We need an egg-shaped learning robot for children of about four to six. The child asks a question aloud, our service answers over home Wi-Fi (2.4 GHz), and it also plays stories and songs clearly in a bedroom. It stays where it's put, so no driving or waving. It does need a face: eyes that smile or show a heart, on a front that looks plain and dark when it's off. Plan on 100,000 a year. This is a cheap product, so cost comes first in most arguments.

It has to sit on a bedside shelf and in two small hands: at most 110 mm across, 135 mm tall and 300 g. The controls are talk (the obvious one), play/pause, next, previous, messages, two more we'll assign later, and on/off. No press should need more than 3 N, and the play controls must work with one finger without the thing tipping over. I want 5 hours of play at usual volume. Parents charge it overnight with the micro-USB lead and 5 V, 2 A phone charger they already own, and it should keep playing meanwhile. Plug grips go up to 10.6 x 8.5 mm and must go fully home.

It will be used indoors and dry, but not gently. It must take the toy compression test, 110 N anywhere on the face, an adult's finger at 50 N on the talk control, and a fall of 0.8 m from a table. Nothing may pull off that a child could swallow, and the battery must be out of reach without a tool.

The designer's answer:

## What the brief fixes

Heights are from the table, x runs across, y to the back.

- **Energy.** I estimate 1.2 W on average at usual volume. Five hours need 6 Wh. A 1,000 mAh lithium cell holds 3.7 Wh and lasts 3.1 h, too little. A 2,000 mAh 18650 holds 7.4 Wh: 7.4 / 1.2 = 6.2 h.
- **Loads.** 110 N on the face, 50 N on the talk key, and falls, in which the 46 g cell and 44 g loudspeaker matter most.
- **Volume.** 100,000 a year pays for moulds with slides, so one moulding can carry many functions.

## Fitting a face, a voice and a cell into one egg

| Choice | Taken | Alternative and why it loses |
|---|---|---|
| Shell split | At the waist, under a silver band | Left and right halves put a seam through face and crown keys |
| Loudspeaker | Upright, facing back | In front, only 21 mm remain between waist and face for a 40 mm unit. In the belly, 18 mm of loudspeaker and 18.5 mm of cell exceed the 33.6 mm under the main board |
| Eyes | Two LED matrices, each square to the curved face | One flat display about 41 mm wide would lie 6 mm behind the lens at its middle |
| Crown controls | Moving keys on tactile switches | Touch pads give no click, and trigger when a child lifts the egg by its crown |

The cell lies across the belly at 26 mm. Above it come the main board at 39.5, the carrier's deck at 45, the loudspeaker centred at 69 and the key board at 100. The egg becomes 95 mm across and 118.8 mm tall at the talk key. It is widest at the waist, so both shells draw from their moulds.

## Seven crown controls for small fingers

Talk is a 16.2 mm key in the middle. A 31 mm ring round it rocks onto four switches for play, next, previous and messages. Two 5.8 mm keys sit in front. Each switch clicks at 0.25 mm and 1.6 N, and its dome is the return spring.

The ring's switches lie 12 mm from the axis. A press at its inner edge in line with one of them, 8.3 mm out, takes 1.6 x 12 / 8.3 = 2.3 N. Midway between two switches both carry the press, which takes 2 x 1.6 = 3.2 N, over the 3 N allowed. The ring needs switches of less than 3 / 2 = 1.5 N, tolerance included.

Domes must not carry a hard press. The talk key's stem straddles the button, and four toes meet the switch's housing after 0.5 mm. At 50 N that is 50 / (4 x 0.9 x 1.1 mm²) = 12.6 MPa in the toes. A T-shaped pillar stands 0.1 mm under the key board: 50 N / 20 mm² = 2.5 MPa at its top. Legs on the talk and ring keys hang 0.8 mm above the board and land only in a fall.

The feet touch the table 34.5 mm apart. A small key's front edge overhangs that line by 4.7 mm, so it takes 2.4 N x 17.25 / 4.7 = 8.8 N to tip the robot, well above 1.6 N.

## A dark face that must take 110 N

The 2 mm smoked polycarbonate lens is meant to hide unlit LEDs; how dark its tint must be is to be settled on samples, with the eyes on and off. It lies in a silver bezel, and a black mask is screwed on behind both, so no tape is needed. The mask passes a push to the upper shell through two arms and two brow tabs. Two props of the carrier stand 0.05 mm behind its chin.

My estimates for the mask are 16 MPa for a push in the middle, 30 at the brow and about 40 at the very side, against a yield of 45 for ABS. The side needs an early test.

Each eye has 5 x 7 LEDs. A black baffle gives each its own 2.4 x 1.1 mm tunnel, so dots have sharp edges. A frosted silicone film evens them. Baffles drop into tapered windows of the mask, and one clamp holds both eyes.

## Sound out at the back, voice in at the front

The 40 mm, 4 ohm, 3 W loudspeaker closes a cup of about 27 cm³, less its own volume. A rubber duct seals it to 91 small holes in the shell. On a full cell at 4.2 V, a bridge amplifier gives at most 4.2² / (2 x 4) = 2.2 W of undistorted tone. On the charger it is 5² / (2 x 4) = 3.1 W less the supply diode's loss, about the rating. The microphone sits in a silicone boot behind a slot low in front, on the child's side and away from the loudspeaker.

## Power, boards and leads

The charger gives 0.5 A: 2 Ah / 0.5 A = 4 h plus the tail. While plugged in, the robot runs from the socket, 1.2 A in all. The recess is 11.6 x 8.8 mm, for the largest plug grip.

The Wi-Fi module's aerial overhangs the main board's front edge by 6.4 mm and stays about 22 mm from the cell. Key and eye leads are ribbons that fold between the carrier's ribs. Cell, port and microphone leads are pressed into slots of the lower shell, and are long enough to be plugged with the shells 50 mm apart. All have keyed plugs.

## Pieces

| Pieces | Material | Process and what it asks |
|---|---|---|
| Upper and lower shell | ABS | Injection moulding with slides front and back; 2.3 mm walls, thinned round the upper shell's bosses against sink marks |
| Waist ring, bezel | ABS, silver paint | Injection moulding; partings away from the visible face |
| Lens | PC | Injection moulding in a polished mould; gated on its hidden flange |
| Mask, light baffles, eye clamp | Black ABS | Injection moulding |
| Ring, talk, small and power keys | ABS | Injection moulding; flanges keep them captive |
| Carrier, speaker cup | ABS | Injection moulding; drafted ribs and posts |
| Diffusers, microphone boot | Silicone | Pressed |
| Foot pads, speaker duct | EPDM | Pressed |
| Gasket, cell pads; grille cloth | Foam; polyester | Die cut |
| Five boards | FR4 | Etched, placed, reflowed |

Bought: cell, loudspeaker, microphone, Wi-Fi module, switches, LEDs, connectors and 29 tapping screws.

## Building and opening it

1. Build the face: bezel, lens, mask, then eyes and clamp.
2. Set it into the upturned upper shell, add the keys and screw in the key board.
3. Fit main board and speaker box to the carrier, plug in their leads, and screw the carrier to the upper shell.
4. Fit foot pads, power key, port board, microphone and cell in the lower shell.
5. Set the waist ring, plug in the leads, the cell last, and drive four screws through wells in the feet.

For service, the same four screws open the egg and give access to the cell's plug.

## Check against the brief

| Target | Verdict |
|---|---|
| 110 mm across, 135 mm tall | Met: 95 and 118.8 mm |
| 300 g | Estimated 245 g, perhaps 30 g more; to be weighed |
| Press under 3 N | Missed on the ring: 2.3 N at its inner edge in line with a switch, but 3.2 N midway between two; it needs lighter switches. Other keys 1.6 N |
| No tipping at play keys | Met: 8.8 N at the worst edge |
| 5 h of play | 6.2 h calculated; to be tested. A steady full-volume tone gives about 3 h |
| Overnight charge, play meanwhile | Met: about 4 h plus the tail; 1.2 A of the 2 A |
| Plug grip 10.6 x 8.5 mm | Width and height met: recess 11.6 x 8.8 mm. Its floor lies 0.7 mm outside the socket's mouth, so full insertion is to be tested |
| 110 N on the face | To be tested; little margin at the side |
| 50 N on talk | To be tested; toes and pillar are lightly stressed |
| 0.8 m fall | To be tested |
| No loose small parts | To be tested; each foot pad has a 10.4 mm flange behind a 6.2 mm hole |
| Battery behind a tool | Met: four screws |
| Clear sound, Wi-Fi range | To be tested |
| Low cost | Not costed; parts, moulds and assembly must be priced before release. 29 screws are many for a cheap toy |

Another weak spot remains. The power key is pressed from behind, 31.5 mm up: 1.6 x 31.5 = 50 N mm against 2.4 x 17.25 = 41 N mm of weight. The robot slides or tips forward unless a hand steadies it. I accept that for a key used only to switch on and off.

design.py (build123d, millimetres) builds the pieces and their assembly, and ends with product, the parts list, where each made piece names the folder of its shop programs. Its other words: bodies: what moves as one, the first standing still; joins: how the copies of a body hold; joints: a tree, each at 0 in the pose drawn; stops: copies that meet at the end of a range; followers: pushed along until they touch; cables: drawn only; order: each copy with the way it comes from, and how far; show: about six seconds of the product at work; yearly: how many are made in a year; spec: the ratings, loads, sizes and flows of such a product; turn: leaves its place by turning; drives: what moves each axis. Part 1 of 2:

FILE: design.py
from functools import cache
from math import cos, radians, sin, sqrt, tan

from build123d import *
from build123d.topology.shape_core import SkipClean


# ---- The egg. Its meridians are Bezier curves, as (radius, height).
R = 47.5
WALL = 2.3
RELIEF, RELIEF_W = 0.5, 1.2  # the wall is thinned round each boss, so that the skin does not sink
DRAFT = 0.7
EDGE_R = 0.5
BAND_Z0, BAND_Z1, BAND_R = 39.6, 42, 47
CROWN_Z, BELLY_Z = 117.8, 3.6
DOME = [(R, BAND_Z1), (47.2, 66), (44.5, 85), (40.7, 115.6), (16, CROWN_Z), (0, CROWN_Z)]
BOWL = [(R, BAND_Z0), (47.3, 17.2), (30, 5.8), (21, BELLY_Z), (0, BELLY_Z)]
FOOT_PITCH, FOOT_R, FOOT_Z, FOOT_BLEND = 34.5, 19.4, 19.9, 6
FEET = [(i * FOOT_PITCH / 2, j * FOOT_PITCH / 2) for i in (1, -1) for j in (1, -1)]
PAD_D, PAD_SEAT_Z, PAD_BORE = 7.6, 1.7, 6.2
PAD_FLANGE_D, PAD_FLANGE_Z, PAD_FLANGE_T = 10.4, 3.7, 1.4  # inside the foot, so that no child pulls a pad out
LIP_R, LIP_H, LIP_PLAY, INDEX_W = 44, 2, 0.1, 1.4  # the waist ring's lips and their index ribs

# ---- The visor. Half outlines as (x, z); depths are measured square to the egg's skin.
BEZEL_LINE = ((0, 109.3), (13.7, 107), (26.1, 97.9), (30.3, 83.4), (25.8, 69.8), (12.7, 64.1), (0, 63.2))
LENS_LINE = ((0, 107.8), (12.8, 105.8), (24.5, 97.3), (28.4, 83.7), (23.9, 71.1), (11.6, 66.1), (0, 65.3))
VISOR_DEPTH, RIM_W, SEAM = 1.6, 3.6, 0.15
SEAT_PLAY = 0.05
LENS_STEP, LENS_BACK, LENS_FLANGE, BEZEL_FLANGE = 2.55, 3.6, 0.7, 1.3
GATE_FLAT = 0.45  # on the lens's flange, so that the gate's stub stays clear of the bezel
MASK_FRONT, MASK_BACK, MASK_LAP = LENS_BACK, 4.85, 0.25  # the lens lies on the mask
BEZEL_SCREWS, BEZEL_BOSS_Y, BEZEL_SOCKET = [(-27.8, 68.8), (27.8, 68.8)], -27, (4.2, 6.4, 1.5)  # the mask's sockets: bore, outside, floor
LUGS, LUG_Z, LUG_W, LUG_T = [(-25.2, -13), (25.2, -13)], 90.5, 4.8, 2  # the mask's arms
BROW_SCREWS, BROW_T = [(-19, -16.3), (19, -16.3)], 1.6  # its upper tabs, between the key board and the shell
PROP_X, PROP_T, PROP_Z, PROP_GAP = 7, 1.3, 70.5, 0.05  # the carrier's props behind the mask's chin

# ---- The eyes. Each is a matrix of 5 x 7 dots on a board of its own, which lies square to the visor. It draws smiles, hearts and signs.
EYE_ANGLE, EYE_Z, EYE_LEAN = 19, 84.3, 16.5
COLUMNS, ROWS, DOT_PITCH, DOT = range(-2, 3), range(-3, 4), (3.5, 2.2), (2.4, 1.1)
DOTS = [(i, j) for j in ROWS for i in COLUMNS]
SMILE = [(-2, 0), (-2, 1), (-1, 1), (-1, 2), (0, 2), (0, 1), (1, 1), (1, 0)]  # the dots that are lit: column, counted outward, and row
LED = (2.2, 1.4, 1.3)  # mini PLCC 2214
DIFFUSER_T, DIFFUSER_PINCH = 0.5, 0.1
BAFFLE, BAFFLE_T, BAFFLE_TAPER, LED_ROOM = (21.6, 21.6), 3.8, 28, (17.6, 15.6, 1.5)
EYE_BOARD, EYE_PEGS, PEG_D, PEG_HOLE = (19.4, 22.6), [(-5.5, 9.3), (4.5, -9.3)], 1.4, 1.5
EYE_SCREWS, CLAMP_Y, CLAMP_T, CLAMP_W, CLAMP_PAD, CLAMP_PAD_Y = [(0, 69.3), (0, 96.3)], -26, 2, 4.6, (3.6, 1.2), 9.6
BAFFLE_FRONT = LENS_BACK + DIFFUSER_T - DIFFUSER_PINCH

# ---- The keys.
KEY_GAP, KEY_WALL = 0.15, 1.2
STROKE, POWER_STROKE = 0.5, 0.3  # a crown switch clicks at 0.25; its soft button gives the rest, until the key meets its stop
KEY_PLAY, CENTRE_PLAY = 0.3, 0.45  # each key rests on its switch and may lift so far, so that no tolerance holds a switch down
RING_D, CENTRE_D, PEAK_Z = 31, 16.2, 118.8
SMALL_D, SMALL_R, SMALL_ANGLE = 5.8, 22, 30
WINGS, SCALLOP, SCALLOP_R = (7.8, 2.8), (9.7, -22.6), 9  # a small key's wings, and their room in bezel and mask
RING_PRESS_R, RING_TILT = 12, 2
RING_FLANGE_R, RING_FOOT_Z = 16.9, 111.3
STEM_T, TOE_T, TOE_GAP, ROCK_GAP = 1.2, 0.7, 0.2, 0.35  # gaps round the button; the ring and the key in it need more, to rock
RING_STROKE = (RING_PRESS_R + STEM_T / 2) * sin(radians(RING_TILT))
LEG_GAP = 0.8  # over the key board; the legs land only in a fall
RING_LEG_W, CENTRE_LEG_W, CENTRE_LEG_T, CENTRE_LEG_R = 3, (6, 2.6), 1.1, 4.1  # the narrow legs stand between the switch's terminals
KEY_BOARD_Z, KEY_BOARD_R, KEY_BOARD, KEY_BOARD_NOTCH = 100, 27.8, (43.4, 51), (8, 4)
KEY_SCREWS = [*BROW_SCREWS, (0, 21)]
SWITCHES = {"talk": (0, 0), "play": (RING_PRESS_R, 0), "next": (RING_PRESS_R, 90), "message": (RING_PRESS_R, 180), "previous": (RING_PRESS_R, 270),
            "left": (SMALL_R, -SMALL_ANGLE), "right": (SMALL_R, SMALL_ANGLE)}  # radius, angle from the front

# ---- Sound.
SLOT, SLOT_Z = (1.4, 3.2), 32.8
BOOT_W, BOOT_Y, BOOT_LIP = 8.6, -39.6, 0.5
GRILLE_Z, GRILLE_PITCH, GRILLE_RINGS, GRILLE_HOLE = 69, 2.9, 5, 1.2
CUP_Y0, CUP_Y1, CUP_WALL, CUP_RIM_D = 3, 30, 1.8, 43
GASKET_T, GASKET_GAP, GASKET_D = 1, 0.7, (42, 36)
DUCT_D, DUCT_STEP, CLOTH_D, CLOTH_T = (39, 36, 33), 2.5, 35.6, 0.5
DUCT_SEAL, BOOT_SEAL = (1.4, 2, 0.5), (1, 1.5, 0.3)  # each lip's width, height and squeeze
CUP_SCREWS, EAR_Z, WIRE_HOLE_X = [(-25, 20), (25, 20)], 60, 15
DUCT_PEGS, DUCT_PEG_D, DUCT_TAB = [(-23.2, 61), (23.2, 61)], 2, (4.8, 1.5)  # below the axis, so that the duct fits one way only
SPEAKER_Y = CUP_Y1 + GASKET_GAP
DUCT_Y = SPEAKER_Y + 2

# ---- Carrier, boards and supply
DECK_Z, DECK_T, DECK_R = 45, 1.8, 43.5
POSTS, POST_Z = [(i * 31.5, j * 11) for i in (1, -1) for j in (1, -1)], 85
BULKHEAD_Y, BULKHEAD_Z, PILLAR_TOP, PILLAR_FOOT, PILLAR_GAP = 1, 65, (11, 6.5), (30, 14), 0.1  # the pillar's width and depth, under the talk key
PLUG_WINDOWS = [((17.1, -11.2), (17, 20)), ((13.9, -21), (10.6, 12))]  # centre and size, on each side; a finger reaches the latches
SADDLE_X = 27.5
TOWERS = [(i * SADDLE_X, j * FOOT_PITCH / 2) for i in (1, -1) for j in (1, -1)]
TOWER_Z, TOWER_D, WELL_D, FLOOR, PILOT_DEEP = 31, 7.8, 5.3, 2, 1.2
BIG_BOSS, BIG_PILOT, BIG_CLEAR = 5.2, 2.1, 2.9  # for 2.6 x 8 screws
BOSS, SLIM_BOSS, PILOT, CLEAR = 4.4, 4, 1.6, 2.2  # for screws of 2; slim behind a face that shows
RIB = 1.2
BOARD_T, MAIN_T = 1.2, 1.6
MAIN_Z, MAIN_W, MAIN_Y, LEG_HOLE = 39.5, 52, (-27.5, 30), 7
MAIN_SCREWS = [(i * 22.5, y) for i in (1, -1) for y in (-24, 26.5)]
MODULE, MODULE_Y = (18, 25.5, 0.8), -21.2
CELL_D, CELL_L, CELL_Z = 18.5, 69, 26  # an 18650 with its protection board; the end pads take 68 to 70
CELL_PAD, CELL_PAD_X, END_PAD_Z = (6, 8, 2), 29.2, 23
CELL_SEAT = CELL_D / 2 + 0.7 * CELL_PAD[2]  # from the cell's axis to the seats of its pads
CELL_STOP = CELL_L / 2 + 0.7 * CELL_PAD[2]  # from its middle to the end stops
CELL_SLOT_Y, CELL_SLOT = 25.5, (1.3, 6)  # holds the cell's lead behind a tower
FORKS, FORK_W, FORK_Z, FORK_SLOT = [(8, 27), (8, -27)], 5.5, 19, (1, 7)  # hold the port lead and the microphone lead
PORT_Z, PORT_SCREWS, PORT_PILOTS = 29.5, [(-10, 35.5), (20, 32.5)], (12, 15)
PORT_OUTLINE = [(-14, 29), (23.5, 29), (23.5, 35.5), (18.5, 38.6), (7.5, 38.6), (5, 43.2), (-5, 43.2), (-14, 40.5)]
USB, USB_Y, USB_HOLE = (7.5, 5.6, 2.5), 44.4, (8.5, 3.5)
USB_RECESS, USB_FLOOR_Y, USB_WALL = (11.6, 8.8, 1.1), 45.1, 1.3
POWER_X, POWER_CAP, POWER_Y, POWER_SWITCH, POWER_BUTTON = 12.5, (5.6, 3.6), 39.3, (4.7, 3.5, 1.7), 1
USB_Z, POWER_Z = PORT_Z + BOARD_T + USB[2] / 2, PORT_Z + BOARD_T + POWER_SWITCH[2] / 2
POWER_SWITCH_Y = POWER_Y - POWER_BUTTON - POWER_SWITCH[1] / 2
JST = {"GH": (1.25, 4.5, 4.25, 4.05, 7.3), "PH": (2, 5.9, 5, 6.6, 8.6)}  # pitch, width beyond the pins, depth, height, mated height
LEADS = {"Key": ("GH", 8), "Eye": ("GH", 5), "Port": ("GH", 6), "Microphone": ("GH", 2), "Cell": ("PH", 3), "Speaker": ("PH", 2)}
SOCKETS = [("Key", "main", -17.5, -6.5, 1), ("Eye", "main", -15.5, -16.5, 1), ("Eye", "main", 15.5, -16.5, 1), ("Speaker", "main", 18.5, -6.5, 1),
           ("Cell", "main", -7, 19, -1), ("Port", "main", 8, 19, -1), ("Microphone", "main", 15, -20, -1), ("Key", "key", -13.5, -6.5, -1),
           ("Eye", "eye", 0, 3, -1), ("Port", "port", 2, 33.3, -1)]  # lead, board, place on it, and 1 on its top or -1 under it

# ---- Bought units.
SPEAKER_FRAME_W = 40  # frame's width, both ways
SPEAKER_FRAME_DEEP = 18  # depth behind the flange
SPEAKER_FRAME_CUT = 37  # cut-out
SPEAKER_FRAME_PITCH = 33  # between the screw holes, both ways
SPEAKER_FRAME_HOLE = 3.2  # screw hole
SPEAKER_FRAME_TRAY = 8  # basket depth
SPEAKER_FRAME_MAG = 30  # magnet diameter
SPEAKER_FRAME_MAG_T = 6  # magnet thickness
SPEAKER_FRAME_MAG_ID = 14  # magnet's hole
SPEAKER_FRAME_PLATE = 2  # thickness of each steel plate at the magnet
ELECTRET_MIC_D = 6  # diameter of the can
ELECTRET_MIC_H = 2.7  # height of the can, without terminals and cloth (0.2)
ELECTRET_MIC_FELT = 4.4  # diameter of the dust cloth
ELECTRET_MIC_PORT = 0.8  # sound hole under the cloth
ELECTRET_MIC_PITCH = 2.2  # between the terminals
ELECTRET_MIC_PAD = 1.3  # solder pad
ELECTRET_MIC_PAD_T = 0.2  # how far the solder stands out behind
ELECTRET_MIC_PIN_D = 0.4  # pin diameter (a capsule without pins: within the solder)
ELECTRET_MIC_PIN_L = 0.2  # how far the pins stand out behind (without pins: the solder's height)
SWITCH_W, SWITCH_H, SWITCH_BODY, SWITCH_BUTTON, SWITCH_SPAN, SWITCH_LEGS = 6, 5, 3.5, 3.5, 9, 4.5  # tactile switch 6 x 6 x 5
LOW = (Align.CENTER, Align.CENTER, Align.MIN)
HIGH = (Align.CENTER, Align.CENTER, Align.MAX)


# ---- Bodies that several pieces are cut from.

@cache
def meridian(depth=0, upper=True):
    """The dome's or the bowl's meridian, so deep under the skin."""
    curve, side = Edge.make_bezier(*(DOME if upper else BOWL)), 1 if upper else -1
    points = [curve @ (k / 24) + Vector(-(curve % (k / 24)).Y, (curve % (k / 24)).X) * side * depth for k in range(25)]
    return Edge.make_spline(points, [curve % 0, curve % 1])


@cache
def egg(depth=0, upper=True):
    """All of the dome or the bowl that lies deeper than this. It runs on past the waist."""
    line = meridian(depth, upper)
    level = BAND_Z1 - 1 - depth if upper else BAND_Z0 + 1 + depth
    with BuildPart() as body:
        with BuildSketch(Plane.XZ):
            with BuildLine():
                add(line)
                Polyline(line @ 1, (0, level), ((line @ 0).X, level), line @ 0)
            make_face()
        revolve(axis=Axis.Z)
    return body.part


@cache
def footed(depth=0):
    """The bowl with four ball feet blended in. Above its equator a foot widens, for draft."""
    r = FOOT_R - depth
    with BuildPart() as foot:
        with BuildSketch(Plane.XZ):
            with BuildLine():
                ball = [(r * sin(radians(a)), FOOT_Z - r * cos(radians(a))) for a in range(0, 90, 10)]
                side = Spline(*ball, *[(r + 0.1 * k, FOOT_Z + 3.3 * k) for k in range(4)], tangents=[(1, 0), (0.03, 1)])
                Polyline(side @ 1, (0, (side @ 1).Y), side @ 0)
            make_face()
        revolve(axis=Axis.Z)
    with BuildPart() as body:
        add(egg(depth, False))
        with PolarLocations(FOOT_PITCH / sqrt(2), 4, start_angle=45):
            add(foot.part)
        ankles = [e for e in body.edges() if e.length > 40 and min(e.bounding_box().size) > 5]
        fillet(ankles, FOOT_BLEND + depth)
    return body.part


def outline_points(half, grow=0, count=14):
    """Evenly spaced round a symmetric outline, so many to each side."""
    curve = Edge.make_spline(list(half), [(1, 0), (-1, 0)], scale=False)
    side = [curve @ (k / count) + Vector(-(curve % (k / count)).Y, (curve % (k / count)).X) * grow for k in range(count + 1)]
    return side + [Vector(-p.X, p.Y) for p in side[-2:0:-1]]


def loop(points):
    return Wire([Edge.make_spline([Vector(p) for p in points], periodic=True, parameters=list(range(len(points) + 1)))])


@cache
def prism(half, grow=0):
    """A visor outline, drawn out toward the front."""
    return Solid.extrude(Face(loop([(p.X, -5, p.Y) for p in outline_points(half, grow)])), (0, -60, 0))


def layer(outer, inner, within, upper=True):
    """What lies between two depths under the skin, within a body."""
    return (within & egg(outer, upper)) - egg(inner, upper)


def sunk(point, depth):
    """The nearest point at that depth under the dome."""
    flat = Vector(point.X, point.Y, 0)
    near = meridian(depth).closest_points(Vertex(flat.length, point.Z, 0))[0]
    return flat.normalized() * near.X + Vector(0, 0, near.Y)


def reach(x, z, depth):
    """How far before or behind the axis the dome lies there."""
    return sqrt(meridian(depth).intersect(Axis((0, z, 0), (1, 0, 0))).vertices()[0].X ** 2 - x ** 2)


def on_egg(half, grow, depth):
    """A visor outline where it meets the dome at that depth."""
    return [Vector(p.X, -reach(p.X, p.Y, depth), p.Y) for p in outline_points(half, grow)]


def sleeve(rings):
    """A solid lofted through rings, from the inside out, that runs on straight to the back and to the front."""
    back, front = loop([(p.X, -12, p.Z) for p in rings[0]]), loop([(p.X, -R - 30, p.Z) for p in rings[-1]])
    wires = [loop(ring) for ring in rings]
    walls = [face for part in ([back, wires[0]], wires, [wires[-1], front]) for face in Shell.make_loft(part).faces()]
    return Solid(Shell([Face(back), *walls, Face(front)])).fix()


def drafted(half, grow, outer, inner):
    """A visor outline between two depths, which widens toward the inside."""
    return sleeve([on_egg(half, grow + 0.04, inner + 0.1), on_egg(half, grow - 0.02, outer - 0.1)])


@cache
def visor_opening():
    """The window for the bezel, with the rim that rolls from it up into the skin."""
    edge = on_egg(BEZEL_LINE, SEAM, VISOR_DEPTH)
    outward = [(sunk(p, 0) - p).cross(edge[(k + 1) % len(edge)] - edge[k - 1]).normalized() for k, p in enumerate(edge)]
    rim = [[sunk(p + way * RIM_W * f, VISOR_DEPTH * (1.04 * (1 - f) ** 2 - 0.04)) for p, way in zip(edge, outward)] for f in (0.25, 0.5, 0.75, 1)]
    return sleeve([edge, *rim])


def boss(d, tip, root, at=Plane.XY):
    """A drafted boss or core pin along z: d across at its tip, wider at its root."""
    way = 1 if root > tip else -1
    return Solid.make_cone(d / 2, d / 2 + abs(root - tip) * tan(radians(DRAFT)), abs(root - tip), Plane(at.origin + at.z_dir * tip, at.x_dir, at.z_dir * way))


def pilot(d, mouth, floor, at=Plane.XY):
    """The core pin of a screw's pilot hole: d across at its mouth."""
    return boss(d - 2 * abs(floor - mouth) * tan(radians(DRAFT)), floor, mouth + (1 if mouth > floor else -1), at)


def seat(floor):
    """The funnel on a tower that finds and locates the boss above it."""
    return Solid.make_cone(BIG_BOSS / 2 + 0.15, BIG_BOSS / 2 + 0.65, 2, Plane.XY.offset(floor))


def rib(long, wide, tip, root, at=Plane.XY):
    """A drafted rib along z: long by wide at its tip."""
    more = 2 * abs(root - tip) * tan(radians(DRAFT))
    return Solid.make_loft([Wire.make_rect(long, wide, at.offset(tip)), Wire.make_rect(long + more, wide + more, at.offset(root))])


def facing(x, z, way):
    """A plane on y = 0 whose z runs to the front (-1) or to the back (1)."""
    return Plane((x, 0, z), (1, 0, 0), (0, way, 0))


def notch(wide, deep, top, at):
    """A slot for a lead, down into a rib that lies across x; it opens a little toward the top."""
    return Solid.make_loft([Wire.make_rect(4, wide, at.offset(top - deep)), Wire.make_rect(4, wide + 0.2, at.offset(top + 0.1))])


def cell_bay():
    """The room that the cell and its pads take out of the saddles"""
    with BuildPart() as bay:
        with BuildSketch(Plane.YZ):
            with Locations((0, CELL_Z)):
                Circle(CELL_D / 2 + 0.3)
                Rectangle(CELL_PAD[1] + 0.4, 2 * CELL_SEAT)
        extrude(amount=SADDLE_X + 2, both=True)
    return bay.part


def switch_place(name):
    radius, angle = SWITCHES[name]
    return Rot(0, 0, angle) * Pos(0, -radius, 0)


@cache
def eye_place(side):
    """The middle of an eye board's face, with z outward: left (-1), right (1), or on the front meridian (0)."""
    outward = Vector(0, -cos(radians(EYE_LEAN)), sin(radians(EYE_LEAN)))
    return Rot(0, 0, side * EYE_ANGLE) * Location(Plane(Vector(0, -reach(0, EYE_Z, BAFFLE_FRONT), EYE_Z) - outward * BAFFLE_T, (1, 0, 0), outward))


def dot_place(column, row):
    return Pos(column * DOT_PITCH[0], row * DOT_PITCH[1])


# ---- The shells.

@cache
def upper_skin():
    with BuildPart() as skin:
        add(egg())
        split(bisect_by=Plane.XY.offset(BAND_Z1))
        fillet(skin.faces().sort_by(Axis.Z)[0].edges(), EDGE_R)
    return skin.part


@cache
def upper_room():
    """The room in the upper shell, less its bosses and ribs"""
    with BuildPart() as room:
        add(egg(WALL))
        bosses = [*[(spot, BIG_BOSS, BIG_PILOT, POST_Z) for spot in POSTS], *[(spot, SLIM_BOSS, PILOT, LUG_Z) for spot in LUGS],
                  *[(spot, SLIM_BOSS, PILOT, KEY_BOARD_Z + (BROW_T if spot in BROW_SCREWS else 0)) for spot in KEY_SCREWS]]
        for spot, d, _, z in bosses:
            add(boss(d + 2 * RELIEF_W, CROWN_Z, z, Plane(spot + (0,))) & egg(WALL - RELIEF))
        for spot, d, hole, z in bosses:  # each is cored right up to the thinned wall
            add(boss(d, z, CROWN_Z, Plane(spot + (0,))), mode=Mode.SUBTRACT)
            add(pilot(hole, z, CROWN_Z, Plane(spot + (0,))) & egg(WALL - RELIEF))
        with Locations(*[(x, y + 6) for x, y in LUGS]):  # gussets against a push on the visor
            add(rib(RIB - 0.3, 9, LUG_Z + 1, 111), mode=Mode.SUBTRACT)
        with Locations(*[(x, y + 4.5) for x, y in BROW_SCREWS]):
            add(rib(RIB - 0.3, 6, KEY_BOARD_Z + BROW_T + 0.5, 114), mode=Mode.SUBTRACT)
        with Locations((POSTS[0][0], 0), (-POSTS[0][0], 0)):  # webs tie the carrier's bosses in pairs
            add(rib(RIB - 0.3, 2 * POSTS[0][1] - BIG_BOSS + 0.8, POST_Z + 2, 106), mode=Mode.SUBTRACT)
        with Locations((-LIP_R - 1.5, 0)):  # clocks the waist ring
            add(rib(3, INDEX_W, BAND_Z1 + 0.5, 75), mode=Mode.SUBTRACT)
        with Locations(Rot(0, 0, 45) * Pos(RING_FLANGE_R + 0.7, 0)):  # clocks the ring key
            add(rib(3, RIB, RING_FOOT_Z - 0.5, CROWN_Z), mode=Mode.SUBTRACT)
        with Locations(switch_place("left"), switch_place("right")):  # clock the small keys by their wings
            with Locations(*[(side * (WINGS[0] / 2 - 0.2), WINGS[1] / 2 + KEY_GAP + RIB / 2) for side in (1, -1)]):
                add(rib(RIB, RIB, 109.8, 114), mode=Mode.SUBTRACT)
    return room.part


def key_holes():
    small = [switch_place(side) * Solid.make_cylinder(SMALL_D / 2 + KEY_GAP, 14, Plane.XY.offset(106)) for side in ("left", "right")]
    return [Solid.make_cylinder(RING_D / 2 + KEY_GAP, 8, Plane.XY.offset(112)), *small]


def grille_holes():
    spots = [(0, 0)] + [(k * GRILLE_PITCH * sin(radians(60 * i / k)), k * GRILLE_PITCH * cos(radians(60 * i / k))) for k in range(1, GRILLE_RINGS + 1) for i in range(6 * k)]
    return [boss(GRILLE_HOLE, R - 12, R + 2, facing(x, GRILLE_Z + z, 1)) for x, z in spots]


def make_upper_shell():
    with BuildPart() as shell:
        add(upper_skin())
        add(visor_opening() - egg(WALL + 0.3), mode=Mode.SUBTRACT)
        add(key_holes(), mode=Mode.SUBTRACT)
        add(upper_room(), mode=Mode.SUBTRACT)
        add(grille_holes(), mode=Mode.SUBTRACT)
    return shell.part


@cache
def lower_skin():
    with BuildPart() as skin:
        add(footed())
        split(bisect_by=Plane.XY.offset(BAND_Z0), keep=Keep.BOTTOM)
        fillet(skin.faces().sort_by(Axis.Z)[-1].edges(), EDGE_R)
        with Locations(*FEET):  # a seat and a hole for each pad
            Cylinder(PAD_D / 2 + 0.1, PAD_SEAT_Z, align=LOW, mode=Mode.SUBTRACT)
            Cylinder(PAD_BORE / 2, PAD_FLANGE_Z, align=LOW, mode=Mode.SUBTRACT)
        with Locations(*TOWERS):  # open wells for the shell screws, under the feet
            add(boss(WELL_D, TOWER_Z - FLOOR, 0), mode=Mode.SUBTRACT)
    return skin.part


@cache
def lower_room():
    """The room in the lower shell, less its towers, cell cradle, lead forks, microphone pocket and bosses"""
    with BuildPart() as fittings:
        with GridLocations(2 * SADDLE_X, 0, 2, 1):  # the saddles run from wall to wall, through the towers, and rise past the cell's axis
            add(rib(RIB - 0.1, 2 * R - 20, TOWER_Z - 0.5, 2))
        add(cell_bay(), mode=Mode.SUBTRACT)
        add(Solid.make_loft([Wire.make_rect(2 * SADDLE_X + 4, CELL_D + more, Plane.XY.offset(z)) for more, z in ((0.6, CELL_Z), (2, TOWER_Z))]), mode=Mode.SUBTRACT)
        add(notch(*CELL_SLOT, TOWER_Z - 0.5, Plane((-SADDLE_X, CELL_SLOT_Y, 0))), mode=Mode.SUBTRACT)
        with Locations(*TOWERS):
            add(boss(TOWER_D, TOWER_Z + PILOT_DEEP, 0))
            add(seat(TOWER_Z), mode=Mode.SUBTRACT)
        with Locations(*[(x, y, TOWER_Z - FLOOR) for x, y in TOWERS]):
            Cylinder(BIG_CLEAR / 2, FLOOR, align=LOW, mode=Mode.SUBTRACT)
        with Locations(*FEET):  # a flat seat for each pad's flange
            Cylinder(PAD_FLANGE_D / 2 + 0.5, PAD_FLANGE_Z, align=LOW)
        with GridLocations(2 * CELL_PAD_X, 0, 2, 1):
            add(rib(CELL_PAD[0] + 2, RIB, CELL_Z - CELL_SEAT, 2))
        with GridLocations(2 * CELL_STOP + RIB + 0.15, 0, 2, 1):  # end stops for the cell, each with a buttress and a lead-in
            add(rib(RIB, CELL_PAD[1], CELL_Z + 2.5, 12))
        with GridLocations(2 * CELL_STOP + 9, 0, 2, 1):
            add(rib(8, RIB, CELL_Z + 2, 12))
        add(Solid.make_loft([Wire.make_rect(2 * (CELL_STOP + more), 2 * CELL_PAD[1], Plane.XY.offset(z)) for more, z in ((-0.1, CELL_Z), (0.8, CELL_Z + 2.6))]), mode=Mode.SUBTRACT)
        for x, y in FORKS:
            add(rib(FORK_W, RIB, FORK_Z, 2, Plane((x, y, 0))))
            add(notch(*FORK_SLOT, FORK_Z, Plane((x, y, 0), (0, 1, 0))), mode=Mode.SUBTRACT)
        for side in (1, -1):
            with Locations((side * (BOOT_W + RIB) / 2, BOOT_Y - 4 + RIB)):
                add(rib(RIB, 8, SLOT_Z + 3, 15))
            with Locations((side * (BOOT_W / 2 - 0.1), BOOT_Y + RIB / 2 - 0.1)):
                add(rib(2, RIB - 0.2, SLOT_Z + 3, 15))
        with Locations((0, BOOT_Y - 3)):
            add(rib(RIB, 6, SLOT_Z - BOOT_W / 2, 15))
        with Locations(*[(x, y + 6) for x, y in PORT_SCREWS]):  # gussets against the plug's push
            add(rib(RIB, 10, PORT_Z - 0.5, 10))
        for (x, y), deep in zip(PORT_SCREWS, PORT_PILOTS):
            add(boss(SLIM_BOSS, PORT_Z, 8, Plane((x, y, 0))))
            add(pilot(PILOT, PORT_Z, PORT_Z - deep, Plane((x, y, 0))), mode=Mode.SUBTRACT)
        with Locations((0, USB_Y - 2)):  # props the board under the socket
            add(rib(RIB, 6, PORT_Z, 18))
        with Locations((0, USB_FLOOR_Y - USB_WALL + 1)):  # backs the plug's recess
            add(rib(USB_RECESS[0] + 2, 2, BAND_Z0 - LIP_H - 0.3, PORT_Z - 0.5))
        with Locations((-LIP_R - 1.5, 0)):  # clocks the waist ring
            add(rib(3, INDEX_W, BAND_Z0 - 0.5, 27))
    with BuildPart() as room, SkipClean():  # the blends keep their faces where the cradle crosses them
        add(footed(WALL), clean=False)
        add(fittings.part, clean=False, mode=Mode.SUBTRACT)
    return room.part


def microphone_slot():
    with BuildPart() as slot:
        with BuildSketch(facing(0, SLOT_Z, -1).offset(R - 4.5)):
            SlotOverall(SLOT[1], SLOT[0], rotation=90)
        extrude(amount=8)
    return slot.part


def port_openings():
    """For a micro-USB B plug with its grip, and for the power key"""
    with BuildPart() as openings:
        with BuildSketch(facing(0, USB_Z, 1).offset(R - 6)):
            RectangleRounded(*USB_RECESS[:2], 1.5)
        extrude(amount=8)
        add(split(egg(USB_RECESS[2], False), facing(0, 0, 1).offset(USB_FLOOR_Y), Keep.BOTTOM, mode=Mode.PRIVATE), mode=Mode.SUBTRACT)
        with BuildSketch(facing(0, USB_Z, 1).offset(R - 7)):
            RectangleRounded(*USB_HOLE, 0.8)
            with Locations((POWER_X, USB_Z - POWER_Z)):
                SlotOverall(*[size + 2 * KEY_GAP for size in POWER_CAP])
        extrude(amount=8.5)
    return openings.part


def make_lower_shell():
    with BuildPart() as shell:
        add(lower_skin())
        add(microphone_slot(), mode=Mode.SUBTRACT)
        add(port_openings(), mode=Mode.SUBTRACT)
        room = lower_room()
        with SkipClean():
            add(room, clean=False, mode=Mode.SUBTRACT)
    return shell.part


def make_waist_ring():
    lip, middle = R - WALL - LIP_PLAY, (BAND_Z0 + BAND_Z1) / 2
    with BuildPart() as ring:
        with BuildSketch(Plane.XZ):
            Polygon((LIP_R - 0.2, BAND_Z0), (LIP_R - 0.1, BAND_Z0 - LIP_H), (lip - 0.25, BAND_Z0 - LIP_H), (lip, BAND_Z0), (BAND_R, BAND_Z0), (BAND_R - 0.05, BAND_Z1),
                    (lip, BAND_Z1), (lip - 0.2, BAND_Z1 + LIP_H), (LIP_R - 0.1, BAND_Z1 + LIP_H), align=None)
        revolve(axis=Axis.Z)
        with Locations((-LIP_R, 0, middle)):  # notches for the shells' index ribs
            with Locations((0, 0, BAND_Z1 - middle + LIP_H), (0, 0, BAND_Z0 - middle - LIP_H)):
                Box(4, INDEX_W + 0.3, 2 * LIP_H, mode=Mode.SUBTRACT)
    return ring.part


def make_foot_pad():
    """Its head is pushed out through the foot from inside; its flange is too wide to follow"""
    with BuildPart() as pad:
        with Locations((0, 0, FOOT_Z)):
            Sphere(FOOT_Z)
        Cylinder(PAD_D / 2, PAD_SEAT_Z, align=LOW, mode=Mode.INTERSECT)
        fillet(pad.edges().filter_by(GeomType.CIRCLE).filter_by(lambda e: abs(e.radius - PAD_D / 2) < 0.01).sort_by(Axis.Z)[0], 0.8)
        with Locations((0, 0, PAD_SEAT_Z)):
            Cylinder(PAD_BORE / 2, PAD_FLANGE_Z - PAD_SEAT_Z, align=LOW)
        with Locations((0, 0, PAD_FLANGE_Z)):
            Cylinder(PAD_FLANGE_D / 2, PAD_FLANGE_T, align=LOW)
        add(boss(3, PAD_SEAT_Z, TOWER_Z), mode=Mode.SUBTRACT)  # for the pin that pushes it home
    return pad.part


# ---- The face.

def key_reliefs():
    """Shallow scallops in the bezel's flange and the mask's edge, for the small keys"""
    return [Solid.make_cylinder(SCALLOP_R, 12, Plane((side * SCALLOP[0], SCALLOP[1] + SCALLOP_R, KEY_BOARD_Z + BROW_T + 0.5))) for side in (1, -1)]


def make_bezel():
    """Its flange lies behind the shell, the lens lies in its rebate, and the mask is screwed on behind both."""
    flange = on_egg(BEZEL_LINE, BEZEL_FLANGE, WALL - 0.1)
    ears = [boss(SLIM_BOSS + 1.4, -BEZEL_BOSS_Y - 2, R, facing(x, z, -1)) for x, z in BEZEL_SCREWS]
    with BuildPart() as bezel:
        add(layer(VISOR_DEPTH - 0.05, WALL + 0.2, drafted(BEZEL_LINE, 0, VISOR_DEPTH, WALL + 0.3)))
        add(layer(WALL + SEAT_PLAY, LENS_BACK, sleeve([[sunk(p, LENS_BACK + 0.2) for p in flange], flange]).fuse(*ears)))
        for x, z in BEZEL_SCREWS:  # a boss on each ear, behind the shell
            add(boss(SLIM_BOSS, -BEZEL_BOSS_Y, R, facing(x, z, -1)) & egg(LENS_BACK - 0.3))
            add(pilot(PILOT, -BEZEL_BOSS_Y, -BEZEL_BOSS_Y + 5.5, facing(x, z, -1)), mode=Mode.SUBTRACT)
        add(drafted(LENS_LINE, SEAM / 2, VISOR_DEPTH - 0.1, LENS_STEP), mode=Mode.SUBTRACT)
        add(drafted(LENS_LINE, LENS_FLANGE + SEAM, LENS_STEP - 0.1, LENS_BACK) & egg(LENS_STEP - SEAT_PLAY), mode=Mode.SUBTRACT)  # rebate for the lens
        add(key_reliefs(), mode=Mode.SUBTRACT)
    return bezel.part


def make_lens():
    with BuildPart() as lens:
        add(layer(VISOR_DEPTH, LENS_STEP + 0.5, prism(LENS_LINE, -SEAM / 2)))
        add(layer(LENS_STEP, LENS_BACK, prism(LENS_LINE, LENS_FLANGE)))
        split(bisect_by=Plane.YZ.offset(LENS_LINE[3][0] + LENS_FLANGE - GATE_FLAT), keep=Keep.BOTTOM)
    return lens.part


def eye_seat(less=0):
    """The taper by which a baffle finds its window in the mask and rests there, about its board's face."""
    high = BAFFLE_T + 1
    inward = high * tan(radians(BAFFLE_TAPER))
    with BuildPart() as taper:
        with BuildSketch():
            RectangleRounded(BAFFLE[0] - 2 * less, BAFFLE[1] - 2 * less, 3)
        with BuildSketch(Plane.XY.offset(high)):
            RectangleRounded(BAFFLE[0] - 2 * (less + inward), BAFFLE[1] - 2 * (less + inward), 3 - inward)
        loft()
    return taper.part


def bezel_sockets():
    return [boss(BEZEL_SOCKET[0], -BEZEL_BOSS_Y, R, facing(x, z, -1)) for x, z in BEZEL_SCREWS]


def make_face_mask():
    """Black behind the whole lens. It carries bezel, lens and eyes, and takes a push at its brow, its arms and its chin"""
    with BuildPart() as mask:
        for x, z in EYE_SCREWS:
            add(boss(SLIM_BOSS, -CLAMP_Y, R, facing(x, z, -1)))
        for x, y in LUGS:
            add(rib(LUG_W, LUG_T, -y - 3, 32, facing(x, LUG_Z - LUG_T / 2 - 0.04, -1)))
            add(rib(RIB, 4, -y + 3.5, 32, facing(x, LUG_Z - LUG_T - 1.5, -1)))
        for x, y in BROW_SCREWS:
            add(rib(LUG_W, BROW_T - 0.12, -y - 2.6, 30, facing(x, KEY_BOARD_Z + BROW_T / 2, -1)))
        with Locations(*[(x, y, LUG_Z) for x, y in LUGS], *[(x, y, KEY_BOARD_Z) for x, y in BROW_SCREWS]):
            Cylinder(CLEAR / 2, 3 * LUG_T, mode=Mode.SUBTRACT)
        add(egg(MASK_BACK - 0.6), mode=Mode.INTERSECT)
        links = [boss(BEZEL_SOCKET[1] - 1, -BEZEL_BOSS_Y - 2, R, facing(x * 0.9, z + 2.3, -1)) for x, z in BEZEL_SCREWS]
        add(layer(MASK_FRONT, MASK_BACK, prism(LENS_LINE, MASK_LAP).fuse(*links)))
        for x, z in BEZEL_SCREWS:  # sockets, which the bezel's bosses locate
            axis = facing(x, z, -1)
            add(boss(BEZEL_SOCKET[1], -BEZEL_BOSS_Y - BEZEL_SOCKET[2], R, axis) & egg(MASK_FRONT + 0.15))
            add(Solid.make_cylinder(CLEAR / 2, 4, axis.offset(-BEZEL_BOSS_Y - 3)), mode=Mode.SUBTRACT)
        add(bezel_sockets(), mode=Mode.SUBTRACT)
        for x, z in EYE_SCREWS:
            add(pilot(PILOT, -CLAMP_Y, reach(x, z, MASK_BACK), facing(x, z, -1)), mode=Mode.SUBTRACT)
        add([eye_place(side) * eye_seat() for side in (-1, 1)], mode=Mode.SUBTRACT)
        add(key_reliefs(), mode=Mode.SUBTRACT)
    return mask.part


def eye_egg(depth):
    """The dome, about an eye board's face."""
    return eye_place(0).inverse() * egg(depth)


def make_diffuser():
    """A frosted film over one eye. Pinched between baffle and lens, it keeps both from rattling"""
    with BuildPart() as diffuser:
        add(eye_seat(0.1))
        add(eye_egg(LENS_BACK), mode=Mode.INTERSECT)
        add(eye_egg(LENS_BACK + DIFFUSER_T), mode=Mode.SUBTRACT)
    return diffuser.part


def tunnels():
    return [dot_place(*dot) * rib(*DOT, BAFFLE_T + 0.1, LED_ROOM[2] - 0.1) for dot in DOTS]


def make_light_baffle():
    """Flat on its eye board and curved in front. The LEDs stand free in one room, each under a short tunnel"""
    with BuildPart() as baffle:
        add(eye_seat())
        add(eye_egg(BAFFLE_FRONT), mode=Mode.INTERSECT)
        with BuildSketch():
            Rectangle(*LED_ROOM[:2])
        extrude(amount=LED_ROOM[2], taper=10, mode=Mode.SUBTRACT)
        add(tunnels(), mode=Mode.SUBTRACT)
        with Locations(*EYE_PEGS):  # locate the board
            Cylinder(PEG_D / 2, BOARD_T + 0.4, align=HIGH)
        chamfer(baffle.edges().group_by(Axis.Z)[0], 0.3)
    return baffle.part


def make_eye_clamp():
    """Holds both eyes in their seats, by the upper and the lower margin of each board"""
    pads = [(eye_place(side) * Pos(0, y, -BOARD_T)).position for side in (-1, 1) for y in (-CLAMP_PAD_Y, CLAMP_PAD_Y)]
    (_, low), (_, high) = EYE_SCREWS
    with BuildPart() as clamp:
        for pad in pads:
            add(rib(*CLAMP_PAD, 2 - pad.Y, -CLAMP_Y, facing(pad.X, pad.Z, -1)))
        add([eye_place(side) * Solid.make_box(*EYE_BOARD, 5, Plane((-EYE_BOARD[0] / 2, -EYE_BOARD[1] / 2, -BOARD_T))) for side in (-1, 1)], mode=Mode.SUBTRACT)
        with BuildSketch(Plane.XZ.offset(-CLAMP_Y)):
            with Locations((0, (low + high) / 2)):
                SlotCenterToCenter(high - low, CLAMP_W, rotation=90)
            for pad, inward in zip(pads[2:], (1, -1)):
                with Locations((0, pad.Z + inward * (CLAMP_W / 2 - 1))):
                    RectangleRounded(2 * pad.X + CLAMP_PAD[0] + 1.5, CLAMP_W, 0.5)
            with Locations(*EYE_SCREWS):
                Circle(CLEAR / 2, mode=Mode.SUBTRACT)
        extrude(amount=-CLAMP_T)
    return clamp.part


# ---- The keys. Each stem rests on its switch's button, which is its spring, and straddles it with toes.
# The toes stop the key on the switch's housing. Behind them, ring key and centre key have legs that take a blow to the key board.

def stem(top, toes, gap, turns=(0,)):
    """One blade or a cross, whose toes end so far above the switch's housing."""
    with BuildPart() as blades:
        with Locations(*[Rot(0, 0, turn) for turn in turns]):
            add(rib(SWITCH_BUTTON + 2 * (gap + TOE_T), STEM_T, KEY_BOARD_Z + SWITCH_BODY + toes, top))
        with Locations((0, 0, KEY_BOARD_Z + SWITCH_H)):
            Box(SWITCH_BUTTON + 2 * gap, SWITCH_BUTTON + 2 * gap, 3, align=HIGH, mode=Mode.SUBTRACT)
    return blades.part


def make_ring_key():
    bore, rim = CENTRE_D / 2 + KEY_GAP, RING_D / 2
    with BuildPart() as key:
        with BuildSketch(Plane.XZ):
            Polygon((bore, RING_FOOT_Z), (RING_FLANGE_R, RING_FOOT_Z), (RING_FLANGE_R, RING_FOOT_Z + 1.05), (rim, RING_FOOT_Z + 1.45), (rim - 0.06, PEAK_Z), (bore + 0.1, PEAK_Z), align=None)
        revolve(axis=Axis.Z)
        add(egg(-0.1), mode=Mode.INTERSECT)
        with BuildSketch(Plane.XZ) as hollow:
            Polygon((bore + KEY_WALL, RING_FOOT_Z), (rim - KEY_WALL, RING_FOOT_Z), (rim - KEY_WALL - 0.1, 114.7), (bore + KEY_WALL + 0.1, 115.7), align=None)
            fillet(hollow.vertices().sort_by(Axis.Y)[2:], EDGE_R)
        revolve(axis=Axis.Z, mode=Mode.SUBTRACT)
        with Locations(*[switch_place(name) for name in ("play", "next", "message", "previous")]):
            add(stem(115.8, RING_STROKE, ROCK_GAP))
            add(rib(RIB - 0.2, 3.6, KEY_BOARD_Z + SWITCH_H + 1, 115.6))
        with PolarLocations(rim - KEY_WALL / 2, 4, start_angle=45):  # legs
            add(rib(KEY_WALL - 0.1, RING_LEG_W, KEY_BOARD_Z + LEG_GAP, RING_FOOT_Z))
        with Locations(Rot(0, 0, 45) * Pos(RING_FLANGE_R + 0.5, 0, RING_FOOT_Z)):  # notch for the shell's rib
            Box(3, RIB + 0.4, 4, mode=Mode.SUBTRACT)
        with Locations(Rot(0, 0, 45) * Pos(bore + 0.6, 0, RING_FOOT_Z)):  # notch for the centre key's tab
            Box(2.4, RIB + 0.4, 3.6, mode=Mode.SUBTRACT)
    return key.part


def centre_stem(top):
    """A cross with toes on four sides of the button, and legs round the switch's housing"""
    feet = KEY_BOARD_Z + LEG_GAP
    with BuildPart() as cross:
        for turn, wide in zip((0, 90), CENTRE_LEG_W):
            with Locations(Rot(0, 0, turn)):
                add(rib(CENTRE_LEG_T, 2 * CENTRE_LEG_R, feet, top))
                with GridLocations(0, 2 * CENTRE_LEG_R, 1, 2):
                    add(rib(wide, CENTRE_LEG_T, feet, top))
        housing = SWITCH_W + 2 * ROCK_GAP
        add(rib(housing, housing, KEY_BOARD_Z + SWITCH_BODY + STROKE, KEY_BOARD_Z), mode=Mode.SUBTRACT)
        with Locations((0, 0, KEY_BOARD_Z + SWITCH_H)):
            Box(SWITCH_BUTTON + 2 * ROCK_GAP, SWITCH_BUTTON + 2 * ROCK_GAP, 3, align=HIGH, mode=Mode.SUBTRACT)
    return cross.part


def make_centre_key():
    r, flange = CENTRE_D / 2, RING_FOOT_Z - CENTRE_PLAY
    with BuildPart() as key:
        with BuildSketch(Plane.XZ) as section:
            with BuildLine():
                top = Spline((0, PEAK_Z), (r / 2, PEAK_Z - 0.5), (r - 0.08, PEAK_Z - 1.35), tangents=[(1, 0), (1, -0.16)])
                Polyline(top @ 1, (r, flange), (r + 1.2, flange), (r + 1.2, flange - 1.1), (r - KEY_WALL, flange - 1.1), (r - KEY_WALL - 0.1, PEAK_Z - 2.6), (0, PEAK_Z - 1.6), top @ 0)
            make_face()
            fillet(section.vertices().sort_by_distance((r - KEY_WALL, PEAK_Z - 2.6, 0))[0], EDGE_R)
        revolve(axis=Axis.Z)
        add(centre_stem(PEAK_Z - 1.4) & egg(0.3))
        with Locations(Rot(0, 0, 45) * Pos(r + 0.3, 0, flange - 0.5)):  # keeps its symbol upright
            Box(1.4, RIB, 2, align=LOW)
    return key.part


def make_small_key():
    """Built on the front meridian; the two copies are turned about the egg's axis."""
    with BuildPart() as wings:
        with BuildSketch(Plane.XY.offset(KEY_BOARD_Z)):
            with Locations((0, -SMALL_R)):
                RectangleRounded(*WINGS, 0.3)
        extrude(amount=20)
    cap = Solid.make_cylinder(SMALL_D / 2, 20, Plane((0, -SMALL_R, KEY_BOARD_Z)))
    with BuildPart() as key:
        add(layer(-0.1, WALL + KEY_PLAY + 0.4, cap))
        add(layer(WALL + KEY_PLAY, WALL + KEY_PLAY + 1, wings.part))
        add((Pos(0, -SMALL_R) * stem(113, STROKE, TOE_GAP, (0, 90))) & egg(WALL - 0.3))
    return key.part


def make_power_key():
    """At the back"""
    axis = facing(POWER_X, POWER_Z, 1)
    with BuildPart() as cap:
        with BuildSketch(axis.offset(R - 11)):
            SlotOverall(*POWER_CAP)
        extrude(amount=12)
    with BuildPart() as key:
        add(layer(-0.3, WALL + KEY_PLAY + 0.4, cap.part, False))
        add(layer(WALL + KEY_PLAY, WALL + KEY_PLAY + 1, Solid.make_cylinder(POWER_CAP[0] / 2 + 0.7, 12, axis.offset(R - 11)), False))
        add(boss(2.2, POWER_Y, POWER_Y + 3.1, axis))
    return key.part


# ---- Inside

def make_carrier():
    top = DECK_Z + DECK_T
    with BuildPart() as carrier:
        add(boss(2 * DECK_R, top + 2.4, DECK_Z))
        add(boss(2 * (DECK_R - 1.5), top, top + 4), mode=Mode.SUBTRACT)
        with GridLocations(2 * POSTS[0][0], 0, 2, 1):  # webs tie the front posts to the rear ones
            add(rib(RIB, 2 * POSTS[0][1], BULKHEAD_Z, top))
        with Locations(*POSTS):  # hollow posts up to the upper shell's bosses
            add(boss(TOWER_D, POST_Z + PILOT_DEEP, DECK_Z))
            add(seat(POST_Z), mode=Mode.SUBTRACT)
            add(boss(WELL_D, POST_Z - FLOOR, DECK_Z - 1), mode=Mode.SUBTRACT)
            Cylinder(BIG_CLEAR / 2, 2 * POST_Z + 1, mode=Mode.SUBTRACT)
        with Locations(*TOWERS):  # legs down to the lower shell's towers
            add(boss(BIG_BOSS, TOWER_Z, DECK_Z))
            add(pilot(BIG_PILOT, TOWER_Z, DECK_Z), mode=Mode.SUBTRACT)
        with Locations(*MAIN_SCREWS):
            add(boss(BOSS, MAIN_Z + MAIN_T, DECK_Z))
            add(pilot(PILOT, MAIN_Z + MAIN_T, top + 0.1), mode=Mode.SUBTRACT)
        for (x, y), post in zip(CUP_SCREWS, (POSTS[2], POSTS[0])):  # gussets hold the loudspeaker in a fall
            add(rib(RIB, 22, EAR_Z - 1, top, Plane((x, y - 2, 0))))
            add(rib(5.6, RIB, EAR_Z - 1, top, Plane(Vector(x, y) * 0.56 + Vector(post) * 0.44, Vector(post) - Vector(x, y))))
        with Locations((0, BULKHEAD_Y)):  # a bulkhead from web to web carries the pillar
            add(rib(2 * POSTS[0][0], RIB, BULKHEAD_Z, top))
        for wide, deep in ((1, 0), (0, 1)):  # the pillar, a T, stands under the key board and takes a blow on the crown
            sizes = [(size[0] if wide else RIB + more, size[1] if deep else RIB + more, z) for size, more, z in ((PILLAR_FOOT, 0.95, top), (PILLAR_TOP, 0, KEY_BOARD_Z - BOARD_T - PILLAR_GAP))]
            add(Solid.make_loft([Wire.make_rect(x, y, Plane((0, BULKHEAD_Y - deep * y / 2, z))) for x, y, z in sizes]))
        for x in (-PROP_X, PROP_X):  # props take a push on the visor to the bulkhead, and wall in the ribbons' folds
            add(rib(PROP_T, R, PROP_Z, top, Plane((x, BULKHEAD_Y - R / 2, 0))) & egg(MASK_BACK + PROP_GAP))
        with Locations(*CUP_SCREWS):
            add(boss(BIG_BOSS, EAR_Z, top))
            add(pilot(BIG_PILOT, EAR_Z, top), mode=Mode.SUBTRACT)
        with Locations((0, 7)):  # lies just under the speaker cup
            add(rib(2 * CUP_SCREWS[1][0], RIB, top + 1.9, top))
        with GridLocations(2 * SADDLE_X, 0, 2, 1):  # fingers that hold the cell down
            add(rib(RIB + 0.2, 14, CELL_Z + 6, DECK_Z))
        with GridLocations(2 * CELL_PAD_X + 0.6, 0, 2, 1):
            add(rib(CELL_PAD[0], RIB, CELL_Z + CELL_SEAT, DECK_Z))
        add(cell_bay(), mode=Mode.SUBTRACT)
        with BuildSketch(Plane.XY.offset(DECK_Z)):
            for (x, y), size in PLUG_WINDOWS:
                with Locations((-x, y), (x, y)):
                    RectangleRounded(*size, 2)
        extrude(amount=DECK_T, mode=Mode.SUBTRACT)
    return carrier.part

def make_speaker_cup():
    """The loudspeaker's closed rear volume."""
    axis, bore = facing(0, GRILLE_Z, 1), SPEAKER_FRAME_CUT - 0.4
    corners = [facing(i * SPEAKER_FRAME_PITCH / 2, GRILLE_Z + j * SPEAKER_FRAME_PITCH / 2, 1) for i in (1, -1) for j in (1, -1)]
    with BuildPart() as cup:
        add(boss(bore + 2 * CUP_WALL, CUP_Y0, CUP_Y1, axis))
        with BuildSketch(axis.offset(CUP_Y1)):
            RectangleRounded(CUP_RIM_D, CUP_RIM_D, 5)
        extrude(amount=-FLOOR)
        for corner in corners:
            add(boss(BIG_BOSS, CUP_Y1 - 9, CUP_Y1, corner))
            add(rib(4, 4, CUP_Y1 - 9, CUP_Y1, Plane(corner.origin * 0.88 + axis.origin * 0.12, corner.origin - axis.origin, axis.z_dir)))
            add(boss(BOSS, SPEAKER_Y, CUP_Y1, corner))  # limits the gasket's squeeze
            add(pilot(BIG_PILOT, SPEAKER_Y, CUP_Y1 - 7.7, corner), mode=Mode.SUBTRACT)
        for x, y in CUP_SCREWS:
            add(rib(12, FLOOR, y - 3.5, CUP_Y1, facing(x * 0.9, EAR_Z + FLOOR / 2 + 0.04, 1)))
            with Locations((x, y, EAR_Z)):
                Cylinder(BIG_CLEAR / 2, 3 * FLOOR, mode=Mode.SUBTRACT)
        for x, z in DUCT_PEGS:
            add(boss(DUCT_PEG_D + 1.2, CUP_Y1 - FLOOR, CUP_Y1, facing(x, z, 1)))
            add(boss(DUCT_PEG_D + 1.1, DUCT_Y, CUP_Y1, facing(x, z, 1)))
            add(boss(DUCT_PEG_D, DUCT_Y + DUCT_TAB[1] + 0.3, DUCT_Y, facing(x, z, 1)))
            add(Solid.make_cone(DUCT_PEG_D / 2, DUCT_PEG_D / 2 - 0.4, 0.7, facing(x, z, 1).offset(DUCT_Y + DUCT_TAB[1] + 0.3)))
        add(boss(bore, CUP_Y0 + CUP_WALL, CUP_Y1 + 1, axis), mode=Mode.SUBTRACT)
        add(Solid.make_cylinder(1.5, 2 * CUP_WALL, facing(WIRE_HOLE_X, GRILLE_Z, 1).offset(CUP_Y0 - 1)), mode=Mode.SUBTRACT)  # glue shuts it round the wires and is not drawn
    return cup.part


def make_speaker_gasket():
    with BuildPart() as gasket:
        with BuildSketch():
            Circle(GASKET_D[0] / 2)
            Circle(GASKET_D[1] / 2, mode=Mode.SUBTRACT)
        extrude(amount=GASKET_T)
    return gasket.part


def make_speaker_duct():
    """Soft; its lip seals the loudspeaker's rim to the curved wall round the grille. Its tabs grip the cup's pegs."""
    axis, (wide, high, squeeze) = facing(0, GRILLE_Z, 1).offset(DUCT_Y), DUCT_SEAL
    with BuildPart() as duct:
        add(Solid.make_cylinder(DUCT_D[0] / 2, 16, axis) & egg(WALL - squeeze + high))
        add(Solid.make_cylinder(DUCT_D[2] / 2 + wide, 16, axis) & egg(WALL - squeeze))
        with BuildSketch(axis):
            with Locations((0, GRILLE_Z - DUCT_PEGS[0][1])):
                SlotCenterToCenter(2 * DUCT_PEGS[1][0], DUCT_TAB[0])
                with GridLocations(2 * DUCT_PEGS[1][0], 0, 2, 1):
                    Circle(DUCT_PEG_D / 2 - 0.05, mode=Mode.SUBTRACT)
        extrude(amount=DUCT_TAB[1])
        add(Solid.make_cylinder(DUCT_D[1] / 2, DUCT_STEP, axis), mode=Mode.SUBTRACT)
        add(Solid.make_cylinder(DUCT_D[2] / 2, 16, axis), mode=Mode.SUBTRACT)
    return duct.part


def make_grille_cloth():
    with BuildPart() as cloth:
        Cylinder(CLOTH_D / 2, CLOTH_T, align=LOW)
    return cloth.part


def make_microphone_boot():
    axis, way, (wide, high, squeeze) = facing(0, SLOT_Z, -1).offset(-BOOT_Y), ELECTRET_MIC_D / 2 - 0.45, BOOT_SEAL
    with BuildPart() as boot:
        with BuildSketch(axis):
            RectangleRounded(BOOT_W, BOOT_W, 1)
        extrude(amount=8)
        add(egg(WALL - squeeze + high, False), mode=Mode.INTERSECT)
        add(Solid.make_cylinder(way + wide, 8, axis) & egg(WALL - squeeze, False))
        add(Solid.make_cylinder(ELECTRET_MIC_D / 2 - 0.2, ELECTRET_MIC_H, axis.offset(BOOT_LIP)), mode=Mode.SUBTRACT)  # stretched by 7% over the can
        add(Solid.make_cylinder(way, 8, axis), mode=Mode.SUBTRACT)  # the sound's way, and a lip that closes behind the can
    return boot.part


def make_cell_pad():
    """Foam tape; the cell sinks into it."""
    with BuildPart() as pad:
        with BuildSketch():
            RectangleRounded(*CELL_PAD[:2], 0.5)
        extrude(amount=CELL_PAD[2])
    return pad.part


# ---- Bare boards

def make_main_board():
    with BuildPart() as board:
        with BuildSketch():
            with Locations((0, sum(MAIN_Y) / 2)):
                RectangleRounded(MAIN_W, MAIN_Y[1] - MAIN_Y[0], 3)
            with Locations(*TOWERS):
                Circle(LEG_HOLE / 2, mode=Mode.SUBTRACT)
            with Locations(*MAIN_SCREWS):
                Circle(CLEAR / 2, mode=Mode.SUBTRACT)
        extrude(amount=MAIN_T)
    return board.part


def make_key_board():
    with BuildPart() as board:
        with BuildSketch():
            Circle(KEY_BOARD_R)
            Rectangle(*KEY_BOARD, mode=Mode.INTERSECT)
            with Locations((0, -KEY_BOARD[1] / 2)):  # room for the eye clamp's upper screw
                RectangleRounded(KEY_BOARD_NOTCH[0], 2 * KEY_BOARD_NOTCH[1], 1.5, mode=Mode.SUBTRACT)
            with Locations(*KEY_SCREWS):
                Circle(CLEAR / 2, mode=Mode.SUBTRACT)
        extrude(amount=BOARD_T)
    return board.part


def make_eye_board():
    with BuildPart() as board:
        with BuildSketch():
            RectangleRounded(*EYE_BOARD, 2)
            with Locations(*EYE_PEGS):
                Circle(PEG_HOLE / 2, mode=Mode.SUBTRACT)
        extrude(amount=BOARD_T)
    return board.part


def make_port_board():
    with BuildPart() as board:
        with BuildSketch() as outline:
            Polygon(*PORT_OUTLINE, align=None)
            fillet(outline.vertices(), 1)
            with Locations(*PORT_SCREWS):
                Circle(CLEAR / 2, mode=Mode.SUBTRACT)
        extrude(amount=BOARD_T)
    return board.part


# ---- Bought parts.

def make_screw(d, length):
    """Pan-head screw for plastics, with a cross recess."""
    with BuildPart() as screw:
        with BuildSketch(Plane.XZ):
            Polygon((0, -length), (0.1 * d, -length), (d / 2, 0.8 * d - length), (d / 2, 0), (0.95 * d, 0), (0.95 * d, 0.48 * d), (0.64 * d, 0.83 * d), (0, 0.83 * d), align=None)
        revolve(axis=Axis.Z)
        with Locations((0, 0, 0.83 * d)):
            Box(d, 0.22 * d, 0.9 * d, mode=Mode.SUBTRACT)
            Box(0.22 * d, d, 0.9 * d, mode=Mode.SUBTRACT)
    return screw.part


def make_switch_body():
    with BuildPart() as body:
        Box(SWITCH_W, SWITCH_W, SWITCH_BODY, align=LOW)
        with GridLocations(0, SWITCH_LEGS, 1, 2):
            Box(SWITCH_SPAN, 0.7, 0.3, align=LOW)
        with Locations((0, 0, SWITCH_BODY)):
            Cylinder(SWITCH_BUTTON / 2 + 0.05, 2 * (0.8 + STROKE), mode=Mode.SUBTRACT)
    return body.part


def make_switch_button():
    with BuildPart() as button:
        with Locations((0, 0, SWITCH_H)):
            Cylinder(SWITCH_BUTTON / 2, SWITCH_H - SWITCH_BODY + 0.8, align=HIGH)
        chamfer(button.faces().sort_by(Axis.Z)[-1].edges(), 0.15)
    return button.part


def make_power_switch_body():
    with BuildPart() as body:
        Box(*POWER_SWITCH, align=LOW)
        with GridLocations(0, 1.7, 1, 2):
            Box(6.4, 0.6, 0.15, align=LOW)
        with Locations((0, POWER_SWITCH[1] / 2, POWER_SWITCH[2] / 2)):
            Box(2.7, 2 * (1.2 + POWER_STROKE), 1.2, mode=Mode.SUBTRACT)
    return body.part


def make_power_switch_button():
    with BuildPart() as button:
        with Locations((0, POWER_SWITCH[1] / 2 + POWER_BUTTON, POWER_SWITCH[2] / 2)):
            Box(2.6, POWER_BUTTON + 1.2, 1.1, align=(Align.CENTER, Align.MAX, Align.CENTER))
    return button.part


def make_usb_socket():
    """Micro-USB B: its mouth, 6.9 x 1.85, lies on y = 0."""
    # Its flare and the two legs that are soldered through the board are not drawn
    with BuildPart() as socket:
        Box(*USB, align=(Align.CENTER, Align.MAX, Align.MIN))
        with BuildSketch(facing(0, USB[2] / 2, -1)) as mouth:
            Rectangle(6.9, 1.85)
            chamfer(mouth.vertices().group_by(Axis.Y)[0], 0.7)
        extrude(amount=4.1, mode=Mode.SUBTRACT)
        with Locations((0, -2.8, USB[2] / 2 + 0.3)):
            Box(5, 2.8, 0.6)
    return socket.part


def socket_width(lead):
    family, pins = LEADS[lead]
    return JST[family][0] * (pins - 1) + JST[family][1]


def plug_body(lead, tight=0):
    """The housing that fills the socket, with the rib that keys it."""
    _, _, depth, _, mated = JST[LEADS[lead][0]]
    with BuildPart() as plug:
        with BuildSketch(Plane.XY.offset(1.2)):
            Rectangle(socket_width(lead) - 1.6 + tight, depth - 1.8)
            with Locations((0, depth / 2 - 0.9)):
                Rectangle(1.4, 0.8)
        extrude(amount=mated - 1.2)
    return plug.part


def make_socket(lead):
    _, _, depth, high, _ = JST[LEADS[lead][0]]
    with BuildPart() as socket:
        Box(socket_width(lead), depth, high, align=LOW)
        add(plug_body(lead), mode=Mode.SUBTRACT)
    return socket.part


def make_plug(lead):
    _, _, depth, _, mated = JST[LEADS[lead][0]]
    with BuildPart() as plug:
        add(plug_body(lead, 0.04))
        with Locations((0, 0, mated)):
            Box(socket_width(lead) - 0.4, depth - 1, 1, align=HIGH)
    return plug.part


def make_wifi_module():
    """Its shield can covers processor and flash; the printed aerial is at -y."""
    with BuildPart() as module:
        Box(*MODULE, align=LOW)
        with Locations((0, 2.9, MODULE[2])):
            Box(15.8, 17.6, 2.3, align=LOW)
        chamfer(module.faces().sort_by(Axis.Z)[-1].edges(), 0.3)
    return module.part


def make_led():
    with BuildPart() as led:
        Box(*LED, align=LOW)
    return led.part


def make_cell():
    with BuildPart() as cell:
        Cylinder(CELL_D / 2, CELL_L)
        fillet(cell.edges().filter_by(GeomType.CIRCLE), 1)
    return cell.part


def make_speaker_frame_frame():
    a, b = SPEAKER_FRAME_CUT / 2 - 1.5, min(SPEAKER_FRAME_MAG / 2 + 3, SPEAKER_FRAME_CUT / 2 - 2)
    with BuildPart() as frame:
        with BuildSketch(Plane.XZ):  # 0.8 mm sheet, pressed to a bowl
            with BuildLine():
                Polyline((0, -SPEAKER_FRAME_TRAY), (b, -SPEAKER_FRAME_TRAY), (a + 0.9, 0), (a + 0.9, 0.8), (a, 0.8), (b - 0.9, -SPEAKER_FRAME_TRAY + 0.8), (0, -SPEAKER_FRAME_TRAY + 0.8), close=True)
            make_face()
        revolve(axis=Axis.Z)
        with PolarLocations((a + b) / 2, 4):
            with Locations((0, 0, -SPEAKER_FRAME_TRAY * 0.48)):
                Box(12, SPEAKER_FRAME_CUT * 0.42, SPEAKER_FRAME_TRAY * 0.5, mode=Mode.SUBTRACT)  # windows behind the cone
        with BuildSketch():
            with BuildSketch(mode=Mode.PRIVATE) as rounds:
                Circle(SPEAKER_FRAME_W / 2)
                with GridLocations(SPEAKER_FRAME_PITCH, SPEAKER_FRAME_PITCH, 2, 2):
                    Circle(SPEAKER_FRAME_HOLE)
            make_hull(rounds.sketch.edges())
            Circle(a, mode=Mode.SUBTRACT)
            with GridLocations(SPEAKER_FRAME_PITCH, SPEAKER_FRAME_PITCH, 2, 2):
                Circle(SPEAKER_FRAME_HOLE / 2, mode=Mode.SUBTRACT)
        extrude(amount=0.8)
        with Locations((0, 0, -SPEAKER_FRAME_TRAY), (0, 0, -SPEAKER_FRAME_TRAY - SPEAKER_FRAME_PLATE - SPEAKER_FRAME_MAG_T)):
            Cylinder(SPEAKER_FRAME_MAG / 2 - 1, SPEAKER_FRAME_PLATE, align=(Align.CENTER, Align.CENTER, Align.MAX))
        with Locations((0, 0, -SPEAKER_FRAME_TRAY)):
            Cylinder(SPEAKER_FRAME_MAG_ID / 2 - 2, SPEAKER_FRAME_DEEP - SPEAKER_FRAME_TRAY, align=(Align.CENTER, Align.CENTER, Align.MAX))  # the pole
    return frame.part
